School drone clubs and small college labs want a bare frame for a 2.5 inch first-person-view quadcopter. Students fit it out with their own motors, boards, camera and battery. It sells from a catalogue, 400 kits a year, with spare parts. Students build and mend it at a desk, fly it in halls and over dry grass, and leave it in warm cars. Where needs conflict, price and clear air under the propellers come before crash strength.

The maker is a two-person sheet-routing and printing shop. Its printer takes stiff plastics only, and there is no money for moulds.

| Need | Target or limit |
|---|---|
| Catalogue price | about €20 |
| Frame mass | at most 18 g |
| Storage tray, without propellers | 115 x 115 x 50 mm |
| Fitted parts | 70 g in all |
| Propellers | four, 65 mm; at least 2 mm from anything beside them |
| Motors | 1.5 N thrust each; four M2 screws on a 9 mm circle, or three on 8.5 mm; shaft clip 4.2 mm |
| Boards | M2 holes on a 26 mm square, board up to 33 mm with round corners; or on a 16 mm square, stack up to 12 mm high |
| Camera | 14 mm cube, M2 screw in the middle of each side; 15 to 45° up |
| Aerial | up to 4 mm thick; set from level to 30° down; held against 2 N |
| Battery strap | up to 20 x 2 mm, pulled hand-tight (20 N) |
| Knock on an arm's tip | 20 N up or down without breaking |
| Heat | 50 °C |
| Assembly | one hex key for the frame, no glue |

The designer's answer:

**What the frame must carry**

1. **Load cases.** Four motors lift 6 N in all, far more than the 0.7 N weight of the fitted parts, so full thrust is the flight case. If the battery resists all of it, each side of its mount takes 3 N. The strap adds 20 N inward on each side. The hardest case is the 20 N knock on an arm's tip.

**Four propellers around a narrow cage**

2. **A true X on a 121 mm diagonal.** Neighbouring motors stand 121/√2 = 85.6 mm apart, which leaves 20.6 mm between the discs. The nearest part of the cage beside a disc is a screw head, about 2.7 mm away in plan. On a 110 mm diagonal the disc would overlap that head. On 140 mm the outline would grow to about 118 mm and miss the tray.

3. **One base plate, not four bolted arms.** Separate arms would be cheaper to replace. They need about eight more screws (8 x 0.22 = 1.8 g) and a second centre plate (26 x 26 x 2 mm, 1.9 g), which takes the 17.3 g frame past 18 g. The price is that one broken arm costs a whole base.

4. **Camera above the boards.** Ahead of a 33 mm board, the camera's side plates would have to reach about 40 mm forward, where the gap between the discs is no wider than the cage. Above the boards, the pivot sits 22.5 mm over the base: 12 mm of stack plus 10.5 mm of swing. A 14 mm cube's corner swings at 9.9 mm, so it clears the stack by 0.6 mm at any tilt. The frame becomes 40.8 mm high.

**A sheet that meets the price**

5. **Glass-epoxy laminate, 2.5 mm for the base and 2 mm for battery plates; phenolic laminate, 3 mm, for camera plates.** Carbon sheet is stronger and far stiffer but costs several times as much, and the brief puts price before crash strength. Phenolic is the cheapest and stays where the loads are small. Both laminates also insulate, so a chafed motor lead does not short through the frame.

6. **Arms 4.5 mm wide.** In 3 mm phenolic the section modulus is about 6.6 mm³ after the edge chamfers. The knock then gives 20 N x 47 mm / 6.6 = 142 MPa, and I count on only about 100 MPa. Arms 6.5 mm wide would bring it to 98 MPa, with nothing to spare, and would put over 40% more width in the downwash. I keep the narrow arm and make the base of 2.5 mm glass-epoxy, arms along the weave: it bears about 300 MPa, against 20 N x 47 mm / 4.6 = 204 MPa. Thrust gives 1.5 N x 34 mm / 4.6 = 11 MPa at the root. This sheet is dearer than phenolic and adds about 1 g.

**Two board patterns and two motor patterns**

7. **Boards set as diamonds.** Set square, the 26 mm pattern puts its holes on the arms' centre lines, where a 4.5 mm countersink is as wide as the arm. Turned 45°, the holes fall on bosses between the arms. They are countersunk from below so that no screw head bears on the battery.

8. **Five screw openings in each motor pad.** Three are round. Two are short curved slots, each joining a hole of the 9 mm circle to one of the 8.5 mm circle. The centre hole is 4.6 mm for the shaft clip.

**Fixing upright plates to a thin base**

9. **A closed ring, with no upright screws.** Four angle brackets would add pieces and at least eight screws. Instead, the camera plates stand on four horns of the base. The battery plates run beneath it, and their ears rise through forks in the horns. Four corner screws join ears to camera plates and trap the base between. Lift pushes the base up against the feet, while the battery pulls down on the same screws.

10. **The battery plate is also the spring.** Its skid is 4 mm deep and 2 mm thick. Two pads stand 0.05 mm too high, and the ear holes sit 0.3 mm below those in the camera plates. The screws' play takes up 0.2 mm, so driving them in bends the skid by 0.15 mm. With a stiffness of about 20 GPa, each pad presses with 0.15 x 20000 x 10.7 / (11² x 16.2) = 16 N, and more once the ears close on the fork roots. A smaller bend would press less but be lost in the scatter of the sheets. In phenolic the pads would press with 6.5 N, but strap, lift and spring together would put roughly 90 MPa in the skid. That is too close to 100 MPa for a part that holds a battery above people, so these plates are glass-epoxy too. Their stiffer spring adds (16.4 - 6.5) x 11 / 5.3 = 21 MPa, which makes about 110 MPa against 300.

11. **Strap beside the base, not through it.** Slots for a 20 mm strap would cut the arms. The pads leave a 22 x 3 mm gap between skid and base on each side. A pack under 19 mm wide lies between the skids; a wider one goes under them.

12. **Screws that reach enough nylon.** M2 x 15 mm nylon spacers set the cage width, leaving 0.5 mm for a washer at each side of the camera. Ears sit 1 mm into the camera plates, so the stack is 4 mm and an M2 x 8 screw bites 4 mm. At the aerial, a 1.4 mm counterbore lets an M2 x 6 screw bite 4.4 mm.

**An aerial that can be set**

13. **A holder on the third spacer.** A closed sleeve would suit rubbery plastic, which this printer cannot run. A stiff sleeve is slit into two jaws that grip the 4 mm hexagon. Easing two screws lets spacer and holder turn together. A 2 N push at the eye makes 2 x 8.5 = 17 N mm, and more further out along the aerial; I estimate that the jaws hold about 75 N mm, which is 2 N at 37 mm from the spacer's axis. The plates' grip on the spacer's ends must hold as much, and is still to be worked out. PETG suits the warm car better than PLA, which softens near 60 °C.

**Making 400 a year**

- All plates are routed from sheet. Moulds are ruled out, and a laser could not cut the countersinks and stepped seats. Glass-epoxy needs carbide cutters and dust extraction.
- Base: set it at 45° on the sheet, so that the arms run along the weave. Drill and countersink the board holes from below, turn over, then cut everything else from above. The 1.5 mm wide fork reliefs set the largest cutter there.
- Camera plates: one set-up from the outer face. Their steps make them a left and a right.
- Battery plates: one set-up, both alike, lengthwise along the weave.
- Sheet thickness scatters by about 0.1 mm, close to the spring's whole 0.15 mm. Forks and pads are therefore cut to the measured sheets of each lot.
- Holder: printed standing on one wing, so jaws and tongue bend along their layers.
- Bought: three spacers, four M2 x 8 and two M2 x 6 button head screws.

**Assembly and service**

1. Fit motors and boards. The battery plates later cover the two inner side board holes.
2. Tape the motor leads along the arms; the kit has no wiring and the arms no channels.
3. Push the battery plates up through the forks.
4. Press the aerial holder onto its spacer, and join the camera plates on it.
5. Lower this cage onto the horns, between the ears.
6. Fit the front spacer and its screws, then the rear. Squeeze each skid toward its camera plate until the screw finds the hole. Tighten lightly, since nylon strips.
7. Fit camera, strap and propellers, and set the aerial.

**Check against the brief**

- Price: not costed; sheet, machine time and bought parts must be added up against €20 before release. Laminate, routing without moulds and catalogue fasteners serve it; glass-epoxy costs more than phenolic would.
- Mass: met, about 17.3 g: base 9.6, camera plates 3.0, battery plates 2.4, holder 0.5, screws and spacers 1.8. Sheets 0.1 mm over their thickness would add about 0.6 g.
- Tray: met by the bare frame, 104 x 104 x 40.8 mm; a battery left under it or a tall aerial may pass 50 mm, as only 9.2 mm is left. Whether clubs can store it without them is still to be asked.
- Fitted parts and thrust: met in the arms, 11 MPa at the root; the battery's hold is to be tested with the strap. Each arm bends about 0.17 mm at full thrust; its effect on gyro and video is to be tested.
- Propeller clearance: met, about 2.7 mm to the cage.
- Motors: met, both patterns and the clip.
- Boards: patterns and 12 mm stack met. A 33 mm board passes the legs and end spacers by about a millimetre or less, so that fit is to be tested.
- Camera: met, 0.6 mm clear at the worst tilt.
- Aerial: size met, with a 4.8 mm eye for 4 mm; angles met, since the eased holder turns past both; the 2 N hold is to be tested at the aerial's tip.
- Strap: size met. Strap, lift and spring together put about 110 MPa in the skid, against about 300 MPa for the sheet. The 20 N pull is to be tested on a warm frame.
- Knock: met by the sum in point 6. An arm bears about 300 x 4.6 / 47 = 29 N at its tip, and is to be tested with 20 N both ways.
- Heat: to be tested, since the holder's jaws stay under stress.
- Assembly: met, six screws with one 1.3 mm key and no glue.

design.py (build123d, millimetres) builds the pieces and their assembly, and ends with product, the parts list, where each made piece names the folder of its shop programs. Its other words: bodies: what moves as one, the first standing still; joins: how the copies of a body hold; joints: a tree, each at 0 in the pose drawn; holds_by: the pair that keeps a setting, or hand, or load; order: each copy with the way it comes from, and how far; show: about six seconds of the product at work; carries: the load of its use; yearly: how many are made in a year; spec: the ratings, loads, sizes and flows of such a product; tools: tool points with their payload.

FILE: design.py
"""Frame kit of a 2.5 inch toothpick quadcopter, sold bare: X base, side-plate cage, antenna holder.

x to the right, y forward, z up. The battery plates stand on the floor.
"""
import math

from build123d import *


# ---- Sheet
LAMINATE = "phenolic laminate"  # camera plates
GLASS_LAMINATE = "glass-epoxy laminate"  # base, with its arms along the weave, and battery plates
BASE_T = 2.5
CAMERA_T = 3
BATTERY_T = 2
EDGE = 0.3  # chamfer of the routed edges
M2_HOLE = 2.2  # close clearance for M2

# ---- Arms and motor pads: u runs outward along the arm from the motor's axis, v across it
MOTOR_DIAGONAL = 121
MOTOR_R = MOTOR_DIAGONAL / 2
ARM_ANGLE = 45
ARM_W = 4.5
SHAFT_HOLE = 4.6  # clears the clip under the motor's shaft
FOUR_SCREW_PCD = 9  # 1103 motor, 4 x M2 on a 9 mm circle
THREE_SCREW_PCD = 8.5  # 1103 motor, 3 x M2 on an 8.5 mm circle
KIDNEY_R = 2  # curve of the slot that joins a hole of each pattern
NECK_R = 10
HEEL_AT, HEEL_R = (-2.2, 2.9), 3.7
NOTCH_R = 2
SHOULDER_R = 2.9  # about the outer motor screws
FLANK_R = 20
TIP_U, TIP_R = 11, 1.5

# ---- Middle of the base
BIG_BOARD = 26  # whoop flight controller, M2 on 26 x 26, set as a diamond
SMALL_BOARD = 16  # 16 x 16 stack, M2, set as a diamond
BIG_R, SMALL_R = BIG_BOARD / math.sqrt(2), SMALL_BOARD / math.sqrt(2)
BIG_BOSS_R, SMALL_BOSS_R = 3, 2.5
BAR_W = 4
WEB_W = 2
CORNER_R = 1
ARMPIT_R = 4
WEB_BLEND_R = 3
HORN_W, HORN_END = 6, 24.2
HORN_ROOT_R, HORN_END_R = 2, 1.2
FORK_PLAY = 0.05  # a side and at the root, on the measured sheet of the ears
FORK_LEAD_R = 0.4
FORK_RELIEF_L, FORK_RELIEF_W = 2.7, 1.5  # across the fork's root, so that the ear's edge meets a flat
COUNTERSINK_D = 4.5  # ISO 10642 M2 board screws lie flush below, clear of battery and strap

# ---- Bought fasteners
M2, M2_PITCH = 2, 0.4
SPACER_L, SPACER_AF = 15, 4  # 15 between the plates takes a 14 mm nano camera and a 0.5 washer at each side
SPACER_THREAD = 6
SPACER_EDGE = 0.3
HEAD_D, HEAD_H, HEAD_RIM, HEAD_TOP_D = 3.5, 1.3, 0.3, 1.8
SOCKET_AF, SOCKET_DEPTH = 1.3, 0.9
SCREW_POINT = 0.2
CORNER_SCREW_L, ANTENNA_SCREW_L = 8, 6  # each bites two diameters into the nylon

# ---- Cage: y forward, h above the top of the base
SCREW_Y = 23.5
SCREW_H = 6.5  # the end spacers lie above the corners of a 33 mm board on grommets
ANTENNA_Y = -12.5
ANTENNA_H = 19
STACK_H = 12  # room for a 16 x 16 speed controller and flight controller with their nuts
CAMERA_SWING = 10.5  # clears the corners of a 14 mm nano camera at any tilt
CAMERA_PIVOT = (6, STACK_H + CAMERA_SWING)  # M2 side screws of the camera
EAR_SEAT = 1  # leaves 4 mm under each corner screw; the whole lap is in this plate, so that the ears keep their plies
EAR_SEAT_PLAY, EAR_SEAT_H = 0.3, 13
LEG_STEP = 0.5  # the rear leg stands back from the outer face
LEG_CORNER = (-9, 14)  # it does so behind and below this corner
COUNTERBORE_D, COUNTERBORE_DEPTH = 3.8, 1.4
# Corners of the camera plate as (y, h, radius); the heights, and the arch over the boards
CAMERA_OUTLINE = [
    (17.6, 0, 0.6), (23.6, 0, 0.6), (25.8, 5.2, 2), (25.8, 7.7, 1), (24.2, 9.3, 1), (20.4, 9.3, 1.2),  # front foot
    (20.1, 18.5, 6), (22.2, 24.8, 1), (8.3, 31.5, 2), (-9.5, 23, 4), (-15.3, 24.3, 0.6),  # beak, crest and spoiler
    (-15.6, 17, 2), (-15.1, 14.4, 2), (-19.5, 9.7, 2.5), (-27, 8.8, 0.6), (-23.8, 0, 0.6),  # rear pillar and tail
    (-19.6, 0, 0.6), (-17.4, 6.8, 6), (-12, 12.6, 6), (-8.6, 20, 3), (2.7, 25.5, 1.2),  # arch
    (2.9, 19.6, 3), (9.1, 19.6, 3), (9.3, 27.5, 1.2), (18.4, 23, 1.5), (17.1, 18.5, 6),  # camera lug and front pillar
]

# ---- Battery plate: y forward, z above the floor
# The skid is a leaf spring. Its ears hang on the corner screws, and its two pads press the base up against the camera plates' feet.
EAR_R = 2.4
EAR_ROOT_R = 2.5
SKID_H = 4
SKID_END = 20.5
SKID_RISE = 5.5
SKID_R = 4
STRAP_W, STRAP_GAP = 22, 3  # passes a battery strap of up to 20 x 2 between the pads
PAD_W, PAD_ROOT_R, PAD_LIP_R = 3, 1.2, 0.5
# The corner screws bend the skid by 0.15: the pads' nip, and what the draw leaves beyond the screws' 0.2 of play.
NIP = 0.05  # the pads stand so much too high for the measured sheet of the base
DRAW = 0.3  # the ear's hole lies so much lower than the foot's, and the screw's point draws them together

# ---- Antenna holder
HOLDER_MATERIAL = "PETG"
SLEEVE_D, SLEEVE_L = 6.8, 13.5
JAW_GRIP = 0.1  # each jaw's tip is drawn so far into the spacer
BORE_PLAY = 0.1  # a side at the bore's corners, so that only the jaws' tips and the top flat bear on the spacer
JAW_DEPTH = 2.8  # the jaws end in a flat so far under the axis
SLEEVE_LEAD, LEAD_ANGLE = 0.3, 20
TONGUE_FACE = 3.2  # from the sleeve's axis
TONGUE_T = 2.7
SEAM_DEPTH = 0.15  # V groove where the tongue meets the sleeve
EYE_LAND, EYE_SLANT = 1, 35  # under its land the eye is relieved rearward, so that the antenna can lean
WING_W, WING_START, WING_L, WING_R = 14.8, 0.7, 2.9, 1.5  # the wings centre the holder between the plates
TONGUE_W, EYE_AT, EYE_D = 8.5, 8.5, 4.8  # the eye guides a linear antenna, which the buyer ties to it
EYE_RELIEF_D = EYE_D - 0.2
ANTENNA_TILT = 30

# ---- Places that follow
APEX = ARM_W / math.sqrt(2)  # where the edges of two arms meet
KEEL = SKID_H + STRAP_GAP  # depth under the base
BASE_TOP = KEEL + BASE_T
CAGE_X = SPACER_L / 2
BATTERY_X = CAGE_X + CAMERA_T - EAR_SEAT
SCREW_Z = BASE_TOP + SCREW_H
ANTENNA_Z = BASE_TOP + ANTENNA_H
EAR_Y = SCREW_Y - EAR_R
PAD_Y = (STRAP_W + PAD_W) / 2
BEYOND = 30  # a cut of this size runs out past the plate's edge
UP = (Align.CENTER, Align.CENTER, Align.MIN)


def polar(radius, angle):
    return Vector(radius, 0).rotate(Axis.Z, angle)


def toward(start, goal, distance):
    return start + (goal - start).normalized() * distance


def blend_centre(a, ra, b, rb, radius):
    """Centre of the hollow arc that touches two circles, to the left of the way from a to b."""
    span, to_a, to_b = (b - a).length, ra + radius, rb + radius
    angle = math.degrees(math.acos((to_a**2 + span**2 - to_b**2) / (2 * to_a * span)))
    return a + (b - a).normalized().rotate(Axis.Z, angle) * to_a


def corners(sketch, x, y):
    """The corner of a sketch at about (x, y), and its mirror images in both axes."""
    near = min(sketch.vertices(), key=lambda v: math.hypot(v.X - x, v.Y - y))
    return [v for v in sketch.vertices() if math.hypot(abs(v.X) - abs(near.X), abs(v.Y) - abs(near.Y)) < 1e-3]


def rounded_outline(table):
    """A face through a table of corners (x, y, radius)."""
    with BuildSketch() as outline:
        Polygon(*[row[:2] for row in table], align=None)
        for x, y, radius in table:
            fillet(outline.vertices().sort_by_distance((x, y, 0))[0], radius)
    return outline.sketch


MOTOR_HOLES = [polar(FOUR_SCREW_PCD / 2, 45), polar(THREE_SCREW_PCD / 2, 0), polar(FOUR_SCREW_PCD / 2, -45)]
KIDNEY_ENDS = [polar(FOUR_SCREW_PCD / 2, 135), polar(THREE_SCREW_PCD / 2, 120)]
BOARD_HOLES = [polar(r, angle) for r in (BIG_R, SMALL_R) for angle in range(0, 360, 90)]


def arm_sketch():
    """One arm with its leaf-shaped pad, about the motor's axis."""
    heel, shoulder, tip = Vector(HEEL_AT), MOTOR_HOLES[0], Vector(TIP_U, 0)
    neck_v = ARM_W / 2 + NECK_R
    neck = Vector(heel.X - math.sqrt((HEEL_R + NECK_R) ** 2 - (neck_v - heel.Y) ** 2), neck_v)
    notch = blend_centre(heel, HEEL_R, shoulder, SHOULDER_R, NOTCH_R)
    flank = blend_centre(shoulder, SHOULDER_R, tip, TIP_R, FLANK_R)
    with BuildSketch() as arm:
        with BuildLine():
            edge = Polyline((-MOTOR_R, 0), (-MOTOR_R, ARM_W / 2), (neck.X, ARM_W / 2))
            edge = RadiusArc(edge @ 1, toward(heel, neck, HEEL_R), -NECK_R)
            edge = RadiusArc(edge @ 1, toward(heel, notch, HEEL_R), HEEL_R)
            edge = RadiusArc(edge @ 1, toward(shoulder, notch, SHOULDER_R), -NOTCH_R)
            edge = RadiusArc(edge @ 1, toward(shoulder, flank, SHOULDER_R), SHOULDER_R)
            edge = RadiusArc(edge @ 1, toward(tip, flank, TIP_R), -FLANK_R)
            RadiusArc(edge @ 1, (TIP_U + TIP_R, 0), TIP_R)
            mirror(about=Plane.XZ)
        make_face()
    return arm.sketch


def kidney_sketch():
    """The two slots of a pad; each joins a hole of the four-screw pattern to one of the three-screw pattern."""
    with BuildSketch() as slots:
        with BuildLine(mode=Mode.PRIVATE):
            path = RadiusArc(*KIDNEY_ENDS, KIDNEY_R)
        SlotArc(path.edge(), M2_HOLE)
        mirror(about=Plane.XZ)
    return slots.sketch


def end_window():
    """The front window, with the tab for the inner board hole."""
    bar = BIG_R - BAR_W
    with BuildSketch() as window:
        Polygon((0, APEX), (bar - APEX, bar), (APEX - bar, bar), align=None)
        with Locations((0, SMALL_R + BAR_W / 2)):
            SlotCenterToCenter(BAR_W, 2 * SMALL_BOSS_R, rotation=90, mode=Mode.SUBTRACT)
        for x, y in ((0, APEX), (bar - APEX, bar), (SMALL_BOSS_R, bar)):
            fillet(corners(window, x, y), CORNER_R)
    return window.sketch


def side_window():
    """The heart-shaped right window, whose lobes lie either side of the inner board hole."""
    web, boss = BIG_R - WEB_W * math.sqrt(2), Vector(SMALL_R, 0)
    side = ((web + APEX) / 2, (web - APEX) / 2)
    reach, off_web = SMALL_BOSS_R + CORNER_R, (BIG_BOARD - SMALL_BOARD) / 2 - WEB_W - CORNER_R
    lobe = boss + polar(reach, ARM_ANGLE + math.degrees(math.acos(off_web / reach)))
    with BuildSketch() as window:
        with BuildLine():
            edge = Polyline((APEX, 0), side, lobe + polar(CORNER_R, ARM_ANGLE))
            edge = RadiusArc(edge @ 1, toward(boss, lobe, SMALL_BOSS_R), CORNER_R)
            RadiusArc(edge @ 1, (SMALL_R - SMALL_BOSS_R, 0), -SMALL_BOSS_R)
            mirror(about=Plane.XZ)
        make_face()
        fillet(corners(window, APEX, 0) + corners(window, *side), CORNER_R)
    return window.sketch


def base_sketch():
    """Outline of the base, with its windows."""
    horn_x, fork_w = CAGE_X + HORN_W, BATTERY_T + 2 * FORK_PLAY
    fork_x, horn_root = BATTERY_X + BATTERY_T / 2, BIG_R - BAR_W
    arm, windows = arm_sketch(), [end_window(), side_window()]
    with BuildSketch() as base:
        with PolarLocations(MOTOR_R, 4, ARM_ANGLE):
            add(arm)
        Rectangle(BIG_BOARD, BIG_BOARD, rotation=45)
        Rectangle(2 * CAGE_X, 2 * BIG_R)
        Polygon((0, 0), (horn_root, horn_root), (0, horn_root), align=None)
        with Locations((CAGE_X, horn_root)):
            Rectangle(HORN_W, HORN_END - horn_root, align=Align.MIN)
        with Locations((fork_x, EAR_Y - FORK_PLAY)):
            RectangleRounded(fork_w, HORN_W, CORNER_R, align=(Align.CENTER, Align.MIN), mode=Mode.SUBTRACT)
        mirror(about=Plane.XZ)
        mirror(about=Plane.YZ)
        with PolarLocations(BIG_R, 4):
            Circle(BIG_BOSS_R)
        fillet(corners(base, (BIG_R + APEX) / 2, (BIG_R - APEX) / 2), ARMPIT_R)
        fillet(corners(base, BIG_R - BIG_BOSS_R, BIG_BOSS_R), WEB_BLEND_R)
        fillet(corners(base, horn_x, horn_x + APEX), HORN_ROOT_R)
        fillet(corners(base, horn_x, HORN_END) + corners(base, CAGE_X, HORN_END), HORN_END_R)
        fillet(corners(base, fork_x - fork_w / 2, HORN_END) + corners(base, fork_x + fork_w / 2, HORN_END), FORK_LEAD_R)
        fillet(corners(base, CAGE_X, BIG_R) + corners(base, BIG_BOSS_R, BIG_R), CORNER_R)
        with PolarLocations(0, 2):
            add(windows, mode=Mode.SUBTRACT)
    return base.sketch


FORK_RELIEFS = [(i * (BATTERY_X + (BATTERY_T - EDGE) / 2), j * (EAR_Y - FORK_PLAY + FORK_RELIEF_W / 2)) for j in (1, -1) for i in (1, -1)]


def make_base_plate():
    """Underside on z = 0, about the middle of the X."""
    outline, kidneys = base_sketch(), kidney_sketch()
    with BuildPart() as plate:
        extrude(outline, amount=BASE_T)
        chamfer(plate.faces().sort_by(Axis.Z)[-1].edges(), EDGE)
        with BuildSketch():
            with PolarLocations(MOTOR_R, 4, ARM_ANGLE):
                Circle(SHAFT_HOLE / 2)
                add(kidneys)
                with Locations(*MOTOR_HOLES):
                    Circle(M2_HOLE / 2)
            with Locations(*FORK_RELIEFS):
                SlotOverall(FORK_RELIEF_L, FORK_RELIEF_W)
        extrude(amount=BASE_T, mode=Mode.SUBTRACT)
        with Locations(-Plane.XY):
            with Locations(*BOARD_HOLES):
                CounterSinkHole(M2_HOLE / 2, COUNTERSINK_D / 2, counter_sink_angle=90)
    return plate.part


FOOT_HOLE_H = SCREW_H + DRAW / 2
CAMERA_HOLES = [(SCREW_Y, FOOT_HOLE_H), CAMERA_PIVOT, (ANTENNA_Y, ANTENNA_H), (-SCREW_Y, FOOT_HOLE_H)]
EAR_SEAT_Y = EAR_Y - EAR_SEAT_PLAY


def make_right_camera_plate():
    """Lying flat: x is the frame's y, y is the height above the base, the inner face is on z = 0."""
    outline = rounded_outline(CAMERA_OUTLINE)
    with BuildPart() as plate:
        extrude(outline, amount=CAMERA_T, dir=(0, 0, 1))
        chamfer(plate.faces().sort_by(Axis.Z)[-1].edges(), EDGE)
        with BuildSketch(Plane.XY.offset(CAMERA_T)):
            with Locations(LEG_CORNER):
                Rectangle(BEYOND, BEYOND, align=(Align.MAX, Align.MAX))
        extrude(amount=-LEG_STEP, mode=Mode.SUBTRACT)
        with BuildSketch(Plane.XY.offset(CAMERA_T)):
            with Locations((EAR_SEAT_Y, EAR_SEAT_H)):
                Rectangle(BEYOND, BEYOND, align=(Align.MIN, Align.MAX))
            mirror(about=Plane.YZ)
        extrude(amount=-EAR_SEAT, mode=Mode.SUBTRACT)
        with Locations(Plane.XY.offset(CAMERA_T)):
            with Locations(*CAMERA_HOLES):
                Hole(M2_HOLE / 2)
            with Locations((ANTENNA_Y, ANTENNA_H)):
                CounterBoreHole(M2_HOLE / 2, COUNTERBORE_D / 2, COUNTERBORE_DEPTH)
    return plate.part


def make_left_camera_plate():
    right = make_right_camera_plate()
    with BuildPart() as plate:
        mirror(right, about=Plane.YZ)
    return plate.part


EAR_Z = SCREW_Z - DRAW / 2
BATTERY_HOLES = [(SCREW_Y, EAR_Z), (-SCREW_Y, EAR_Z)]


def battery_sketch():
    """A skid under the base, with an ear at each end and a pad at each side of the strap."""
    end = SCREW_Y + EAR_R
    with BuildSketch() as skid:
        with BuildLine():
            Polyline((0, 0), (SKID_END, 0), (end, SKID_RISE), (end, EAR_Z))
            CenterArc((SCREW_Y, EAR_Z), EAR_R, 0, 180)
            Polyline((EAR_Y, EAR_Z), (EAR_Y, SKID_H), (0, SKID_H))
            mirror(about=Plane.YZ)
        make_face()
        with Locations((PAD_Y, SKID_H), (-PAD_Y, SKID_H)):
            Rectangle(PAD_W, STRAP_GAP + NIP, align=(Align.CENTER, Align.MIN))
        fillet(corners(skid, SKID_END, 0) + corners(skid, end, SKID_RISE), SKID_R)
        fillet(corners(skid, EAR_Y, SKID_H), EAR_ROOT_R)
        for flank in (PAD_Y - PAD_W / 2, PAD_Y + PAD_W / 2):
            fillet(corners(skid, flank, SKID_H), PAD_ROOT_R)
            fillet(corners(skid, flank, KEEL + NIP), PAD_LIP_R)
    return skid.sketch


def make_battery_plate():
    """Lying flat: x is the frame's y, y is the frame's z, the inner face is on z = 0."""
    outline = battery_sketch()
    with BuildPart() as plate:
        extrude(outline, amount=BATTERY_T, dir=(0, 0, 1))
        chamfer(plate.faces().sort_by(Axis.Z)[-1].edges(), EDGE)  # the strap turns round this face
        with Locations(Plane.XY.offset(BATTERY_T)):
            with Locations(*BATTERY_HOLES):
                Hole(M2_HOLE / 2)
    return plate.part


def make_antenna_holder():
    """Sleeve along x through the origin; the tongue points to -y, its flat face upward."""
    flat, corner = SPACER_AF / 2, SPACER_AF / math.sqrt(3)
    jaw_tip = corner / 2 - JAW_GRIP / math.cos(math.radians(30))
    relief = BORE_PLAY / math.cos(math.radians(30))
    lead = 2 * SLEEVE_LEAD / math.tan(math.radians(LEAD_ANGLE))
    with BuildPart() as holder:
        with BuildSketch(Plane.YZ):
            Circle(SLEEVE_D / 2)
        extrude(amount=SLEEVE_L / 2, both=True)
        split(bisect_by=Plane.XY.offset(TONGUE_FACE), keep=Keep.BOTTOM)
        split(bisect_by=Plane.XY.offset(-JAW_DEPTH), keep=Keep.TOP)
        with BuildSketch(Plane.XY.offset(TONGUE_FACE)) as tongue:
            with Locations((0, -WING_L)):
                Rectangle(WING_W, WING_L + WING_START, align=(Align.CENTER, Align.MIN))
            Rectangle(TONGUE_W, EYE_AT, align=(Align.CENTER, Align.MAX))
            with Locations((0, -EYE_AT)):
                Circle(TONGUE_W / 2)
            fillet(corners(tongue, TONGUE_W / 2, -WING_L), WING_R)
        extrude(amount=-TONGUE_T)
        with Locations((0, -EYE_AT, TONGUE_FACE)):
            Hole(EYE_D / 2)
        with BuildSketch(Plane.XY.offset(TONGUE_FACE - EYE_LAND)):
            with Locations((0, -EYE_AT)):
                Circle(EYE_RELIEF_D / 2)
        extrude(amount=TONGUE_T, dir=Vector(0, 0, -1).rotate(Axis.X, -EYE_SLANT), mode=Mode.SUBTRACT)
        with BuildSketch(Plane.YZ):
            Polygon((0, -SLEEVE_D), (jaw_tip, -SLEEVE_D), (jaw_tip, -flat), (corner + relief, 0), (corner / 2 + relief, flat), (0, flat), align=None)
            mirror(about=Plane.YZ)
            with Locations((WING_START, TONGUE_FACE)):
                RegularPolygon(SEAM_DEPTH, 4)
        extrude(amount=WING_W / 2, both=True, mode=Mode.SUBTRACT)
        for side in (1, -1):  # lead-in at each mouth; beyond it the wings stand clear of the spacer
            for x, step in ((SLEEVE_L / 2 - lead, -SLEEVE_LEAD), (SLEEVE_L / 2, SLEEVE_LEAD), (WING_W / 2, SLEEVE_LEAD)):
                with BuildSketch(Plane.YZ.offset(side * x)):
                    RegularPolygon(flat + step, 6, major_radius=False)
            loft(ruled=True, mode=Mode.SUBTRACT)
    return holder.part


def make_spacer():
    """Nylon hexagon spacer, M2 at both ends, from z = 0 upward, a corner toward x."""
    with BuildPart() as spacer:
        Cylinder(0.59 * SPACER_AF, SPACER_L, align=UP)
        chamfer(spacer.edges().filter_by(GeomType.CIRCLE), SPACER_EDGE)
        with BuildSketch():
            RegularPolygon(SPACER_AF / 2, 6, major_radius=False)
        extrude(amount=SPACER_L, mode=Mode.INTERSECT)
        with Locations((0, 0, 0), (0, 0, SPACER_L - SPACER_THREAD)):
            Cylinder(M2 / 2, SPACER_THREAD, align=UP, mode=Mode.SUBTRACT)
    return spacer.part


def button_screw(length):
    """M2 button head socket screw; the head bears on z = 0."""
    with BuildPart() as screw:
        with BuildSketch(Plane.XZ):
            with BuildLine():
                Polyline((HEAD_TOP_D / 2, HEAD_H), (0, HEAD_H), (0, -length), (M2 / 2 - SCREW_POINT, -length), (M2 / 2, SCREW_POINT - length),
                         (M2 / 2, 0), (HEAD_D / 2, 0), (HEAD_D / 2, HEAD_RIM))
                RadiusArc((HEAD_D / 2, HEAD_RIM), (HEAD_TOP_D / 2, HEAD_H), -HEAD_D / 2)
            make_face()
        revolve(axis=Axis.Z)
        with BuildSketch(Plane.XY.offset(HEAD_H)):
            RegularPolygon(SOCKET_AF / 2, 6, major_radius=False)
        extrude(amount=-SOCKET_DEPTH, mode=Mode.SUBTRACT)
    return screw.part


def make_corner_screw():
    return button_screw(CORNER_SCREW_L)


def make_antenna_screw():
    return button_screw(ANTENNA_SCREW_L)


def facing(side, x, y, z):
    """A place on the right (1) or left (-1) of the frame, with the piece's z outward and its y upward."""
    return Location(Plane((side * x, y, z), x_dir=(0, side, 0), z_dir=(side, 0, 0)))


if __name__ == "__main__":
    battery_plate, spacer = make_battery_plate(), make_spacer()
    corner_screw, antenna_screw = make_corner_screw(), make_antenna_screw()
    antenna = Location((0, ANTENNA_Y, ANTENNA_Z), (ANTENNA_TILT, 0, 0))
    assembly = Compound(children=[
        Location((0, 0, KEEL)) * make_base_plate(),  # Base plate-1
        facing(1, CAGE_X, 0, BASE_TOP) * make_right_camera_plate(),  # Right camera plate-1
        facing(-1, CAGE_X, 0, BASE_TOP) * make_left_camera_plate(),  # Left camera plate-1
        *[facing(side, BATTERY_X, 0, 0) * battery_plate for side in (1, -1)],  # Battery plate
        *[Location((-CAGE_X, y, SCREW_Z), (0, 90, 0)) * spacer for y in (SCREW_Y, -SCREW_Y)],  # Spacer
        antenna * facing(1, -CAGE_X, 0, 0) * spacer,  # Spacer-3
        antenna * make_antenna_holder(),  # Antenna holder-1
        *[facing(side, BATTERY_X + BATTERY_T, y, SCREW_Z) * corner_screw for side in (1, -1) for y in (SCREW_Y, -SCREW_Y)],  # Corner screw
        *[facing(side, CAGE_X + CAMERA_T - COUNTERBORE_DEPTH, ANTENNA_Y, ANTENNA_Z) * antenna_screw for side in (1, -1)],  # Antenna screw
    ])

PAYLOAD_KG = 0.07
THRUST = 1.5  # newtons from a 1103 motor with a 65 mm propeller on three cells; an estimate
STRAP_PULL = 2 * THRUST  # newtons on each battery plate: at most half of the whole thrust
STRAP_CINCH = 20  # newtons with which a hand-tight strap draws each battery plate inward; an estimate
PHENOLIC = {"material": LAMINATE, "finish": "#1f1f1e plastic"}
GLASS_EPOXY = {"material": GLASS_LAMINATE, "finish": "#1f1f1e plastic"}


def bought_screw(length, grams):
    return {"bought": f"button head socket screw M2x{length}, class 12.9, ISO 7380 form", "material": "alloy steel 42CrMo4", "finish": "blackened steel", "grams": grams,
            "threads": [{"male": True, "d": M2, "pitch": M2_PITCH, "from": [0, 0, 0], "to": [0, 0, -length]}]}


product = {
    "name": "121 mm toothpick quadcopter frame",
    "yearly": 400,
    "pieces": {
        "Base plate": {"folder": "base_plate", **GLASS_EPOXY},
        "Right camera plate": {"folder": "right_camera_plate", **PHENOLIC},
        "Left camera plate": {"folder": "left_camera_plate", **PHENOLIC},
        "Battery plate": {"folder": "battery_plate", **GLASS_EPOXY},
        "Antenna holder": {"folder": "antenna_holder", "material": HOLDER_MATERIAL, "finish": "#2a2a2d plastic"},
        "Spacer": {"bought": "hexagon standoff M2 x 15, female-female, 4 across flats, nylon", "material": "PA6", "finish": "black plastic", "grams": 0.2,
                   "threads": [{"male": False, "d": M2, "pitch": M2_PITCH, "from": [0, 0, 0], "to": [0, 0, SPACER_THREAD]},
                               {"male": False, "d": M2, "pitch": M2_PITCH, "from": [0, 0, SPACER_L], "to": [0, 0, SPACER_L - SPACER_THREAD]}]},
        "Corner screw": bought_screw(CORNER_SCREW_L, 0.22),
        "Antenna screw": bought_screw(ANTENNA_SCREW_L, 0.18),
    },
    # The kit is sold without motors, boards, camera, battery or wiring, so it has no drives and no cables.
    "bodies": {"frame": ["Base plate-1"], "antenna": ["Antenna holder-1", "Spacer-3", "Antenna screw-1", "Antenna screw-2"]},
    # The base is keyed by the ears in its forks, and pinched between the skids' pads and the camera plates' feet.
    "joins": [["Antenna holder-1", "Spacer-3", "press"]],
    # Nothing moves in flight. The holder is set with its two screws eased, and held when they clamp the plates to the spacer's ends;
    # the screws turn in their threads for this, but are listed as one body with the spacer
    "joints": [{"name": "antenna tilt", "type": "hinge", "on": "frame", "moves": "antenna", "at": [0, ANTENNA_Y, ANTENNA_Z], "axis": [1, 0, 0],
                "holds_by": ["Spacer-3", "Right camera plate-1"]}],
    "order": [
        {"put": ["Base plate-1"]},
        {"put": ["Battery plate-1", "Battery plate-2"], "from": [0, 0, -1], "travel": 20},
        {"group": "sleeved spacer", "steps": [{"put": ["Spacer-3"]}, {"put": ["Antenna holder-1"], "from": [1, 0, 0], "travel": 20}]},
        {"group": "cage", "steps": [
            {"put": ["Left camera plate-1"]},
            {"put": ["@sleeved spacer"], "from": [1, 0, 0], "travel": 10},
            {"put": ["Antenna screw-2"], "from": [-1, 0, 0], "travel": 10},
            {"put": ["Right camera plate-1"], "from": [1, 0, 0], "travel": 10},
            {"put": ["Antenna screw-1"], "from": [1, 0, 0], "travel": 10}]},
        {"put": ["@cage"], "from": [0, 0, 1], "travel": 30},
        {"put": ["Spacer-1"], "from": [0, 1, 0], "travel": 15},
        {"put": ["Corner screw-1"], "from": [1, 0, 0], "travel": 12},
        {"put": ["Corner screw-3"], "from": [-1, 0, 0], "travel": 12},
        {"put": ["Spacer-2"], "from": [0, -1, 0], "travel": 15},
        {"put": ["Corner screw-2"], "from": [1, 0, 0], "travel": 12},
        {"put": ["Corner screw-4"], "from": [-1, 0, 0], "travel": 12},
    ],
    "show": [{"move": {"antenna tilt": 30}, "seconds": 1}, {"move": {"antenna tilt": -150}, "seconds": 3}, {"move": {"antenna tilt": 0}, "seconds": 2}],
    "tools": [{"on": "Base plate-1", "at": [0, 0, BASE_TOP], "payload_kg": PAYLOAD_KG}],
    "carries": [{"on": ["Base plate-1"], "newtons": PAYLOAD_KG * 9.81}],
    "spec": {
        "size": [104, 104, None],
        "grams": 17.3,
        "mates": [["Base plate-1", f"holes {BIG_BOARD}"], ["Base plate-1", f"holes {SMALL_BOARD}"], ["Base plate-1", f"PCD {FOUR_SCREW_PCD}"]],
        "loads": [*[{"on": "Base plate-1", "newtons": THRUST, "way": [0, 0, 1], "at": list(polar(MOTOR_R, ARM_ANGLE + 90 * k) + Vector(0, 0, BASE_TOP))} for k in range(4)],
                  *[{"on": f"Battery plate-{k}", "newtons": STRAP_PULL, "way": [0, 0, -1], "at": [side * (BATTERY_X + BATTERY_T / 2), 0, SKID_H]} for k, side in ((1, 1), (2, -1))],
                  *[{"on": f"Battery plate-{k}", "newtons": STRAP_CINCH, "way": [-side, 0, 0], "at": [side * (BATTERY_X + BATTERY_T), 0, SKID_H / 2]} for k, side in ((1, 1), (2, -1))]],
    },
}
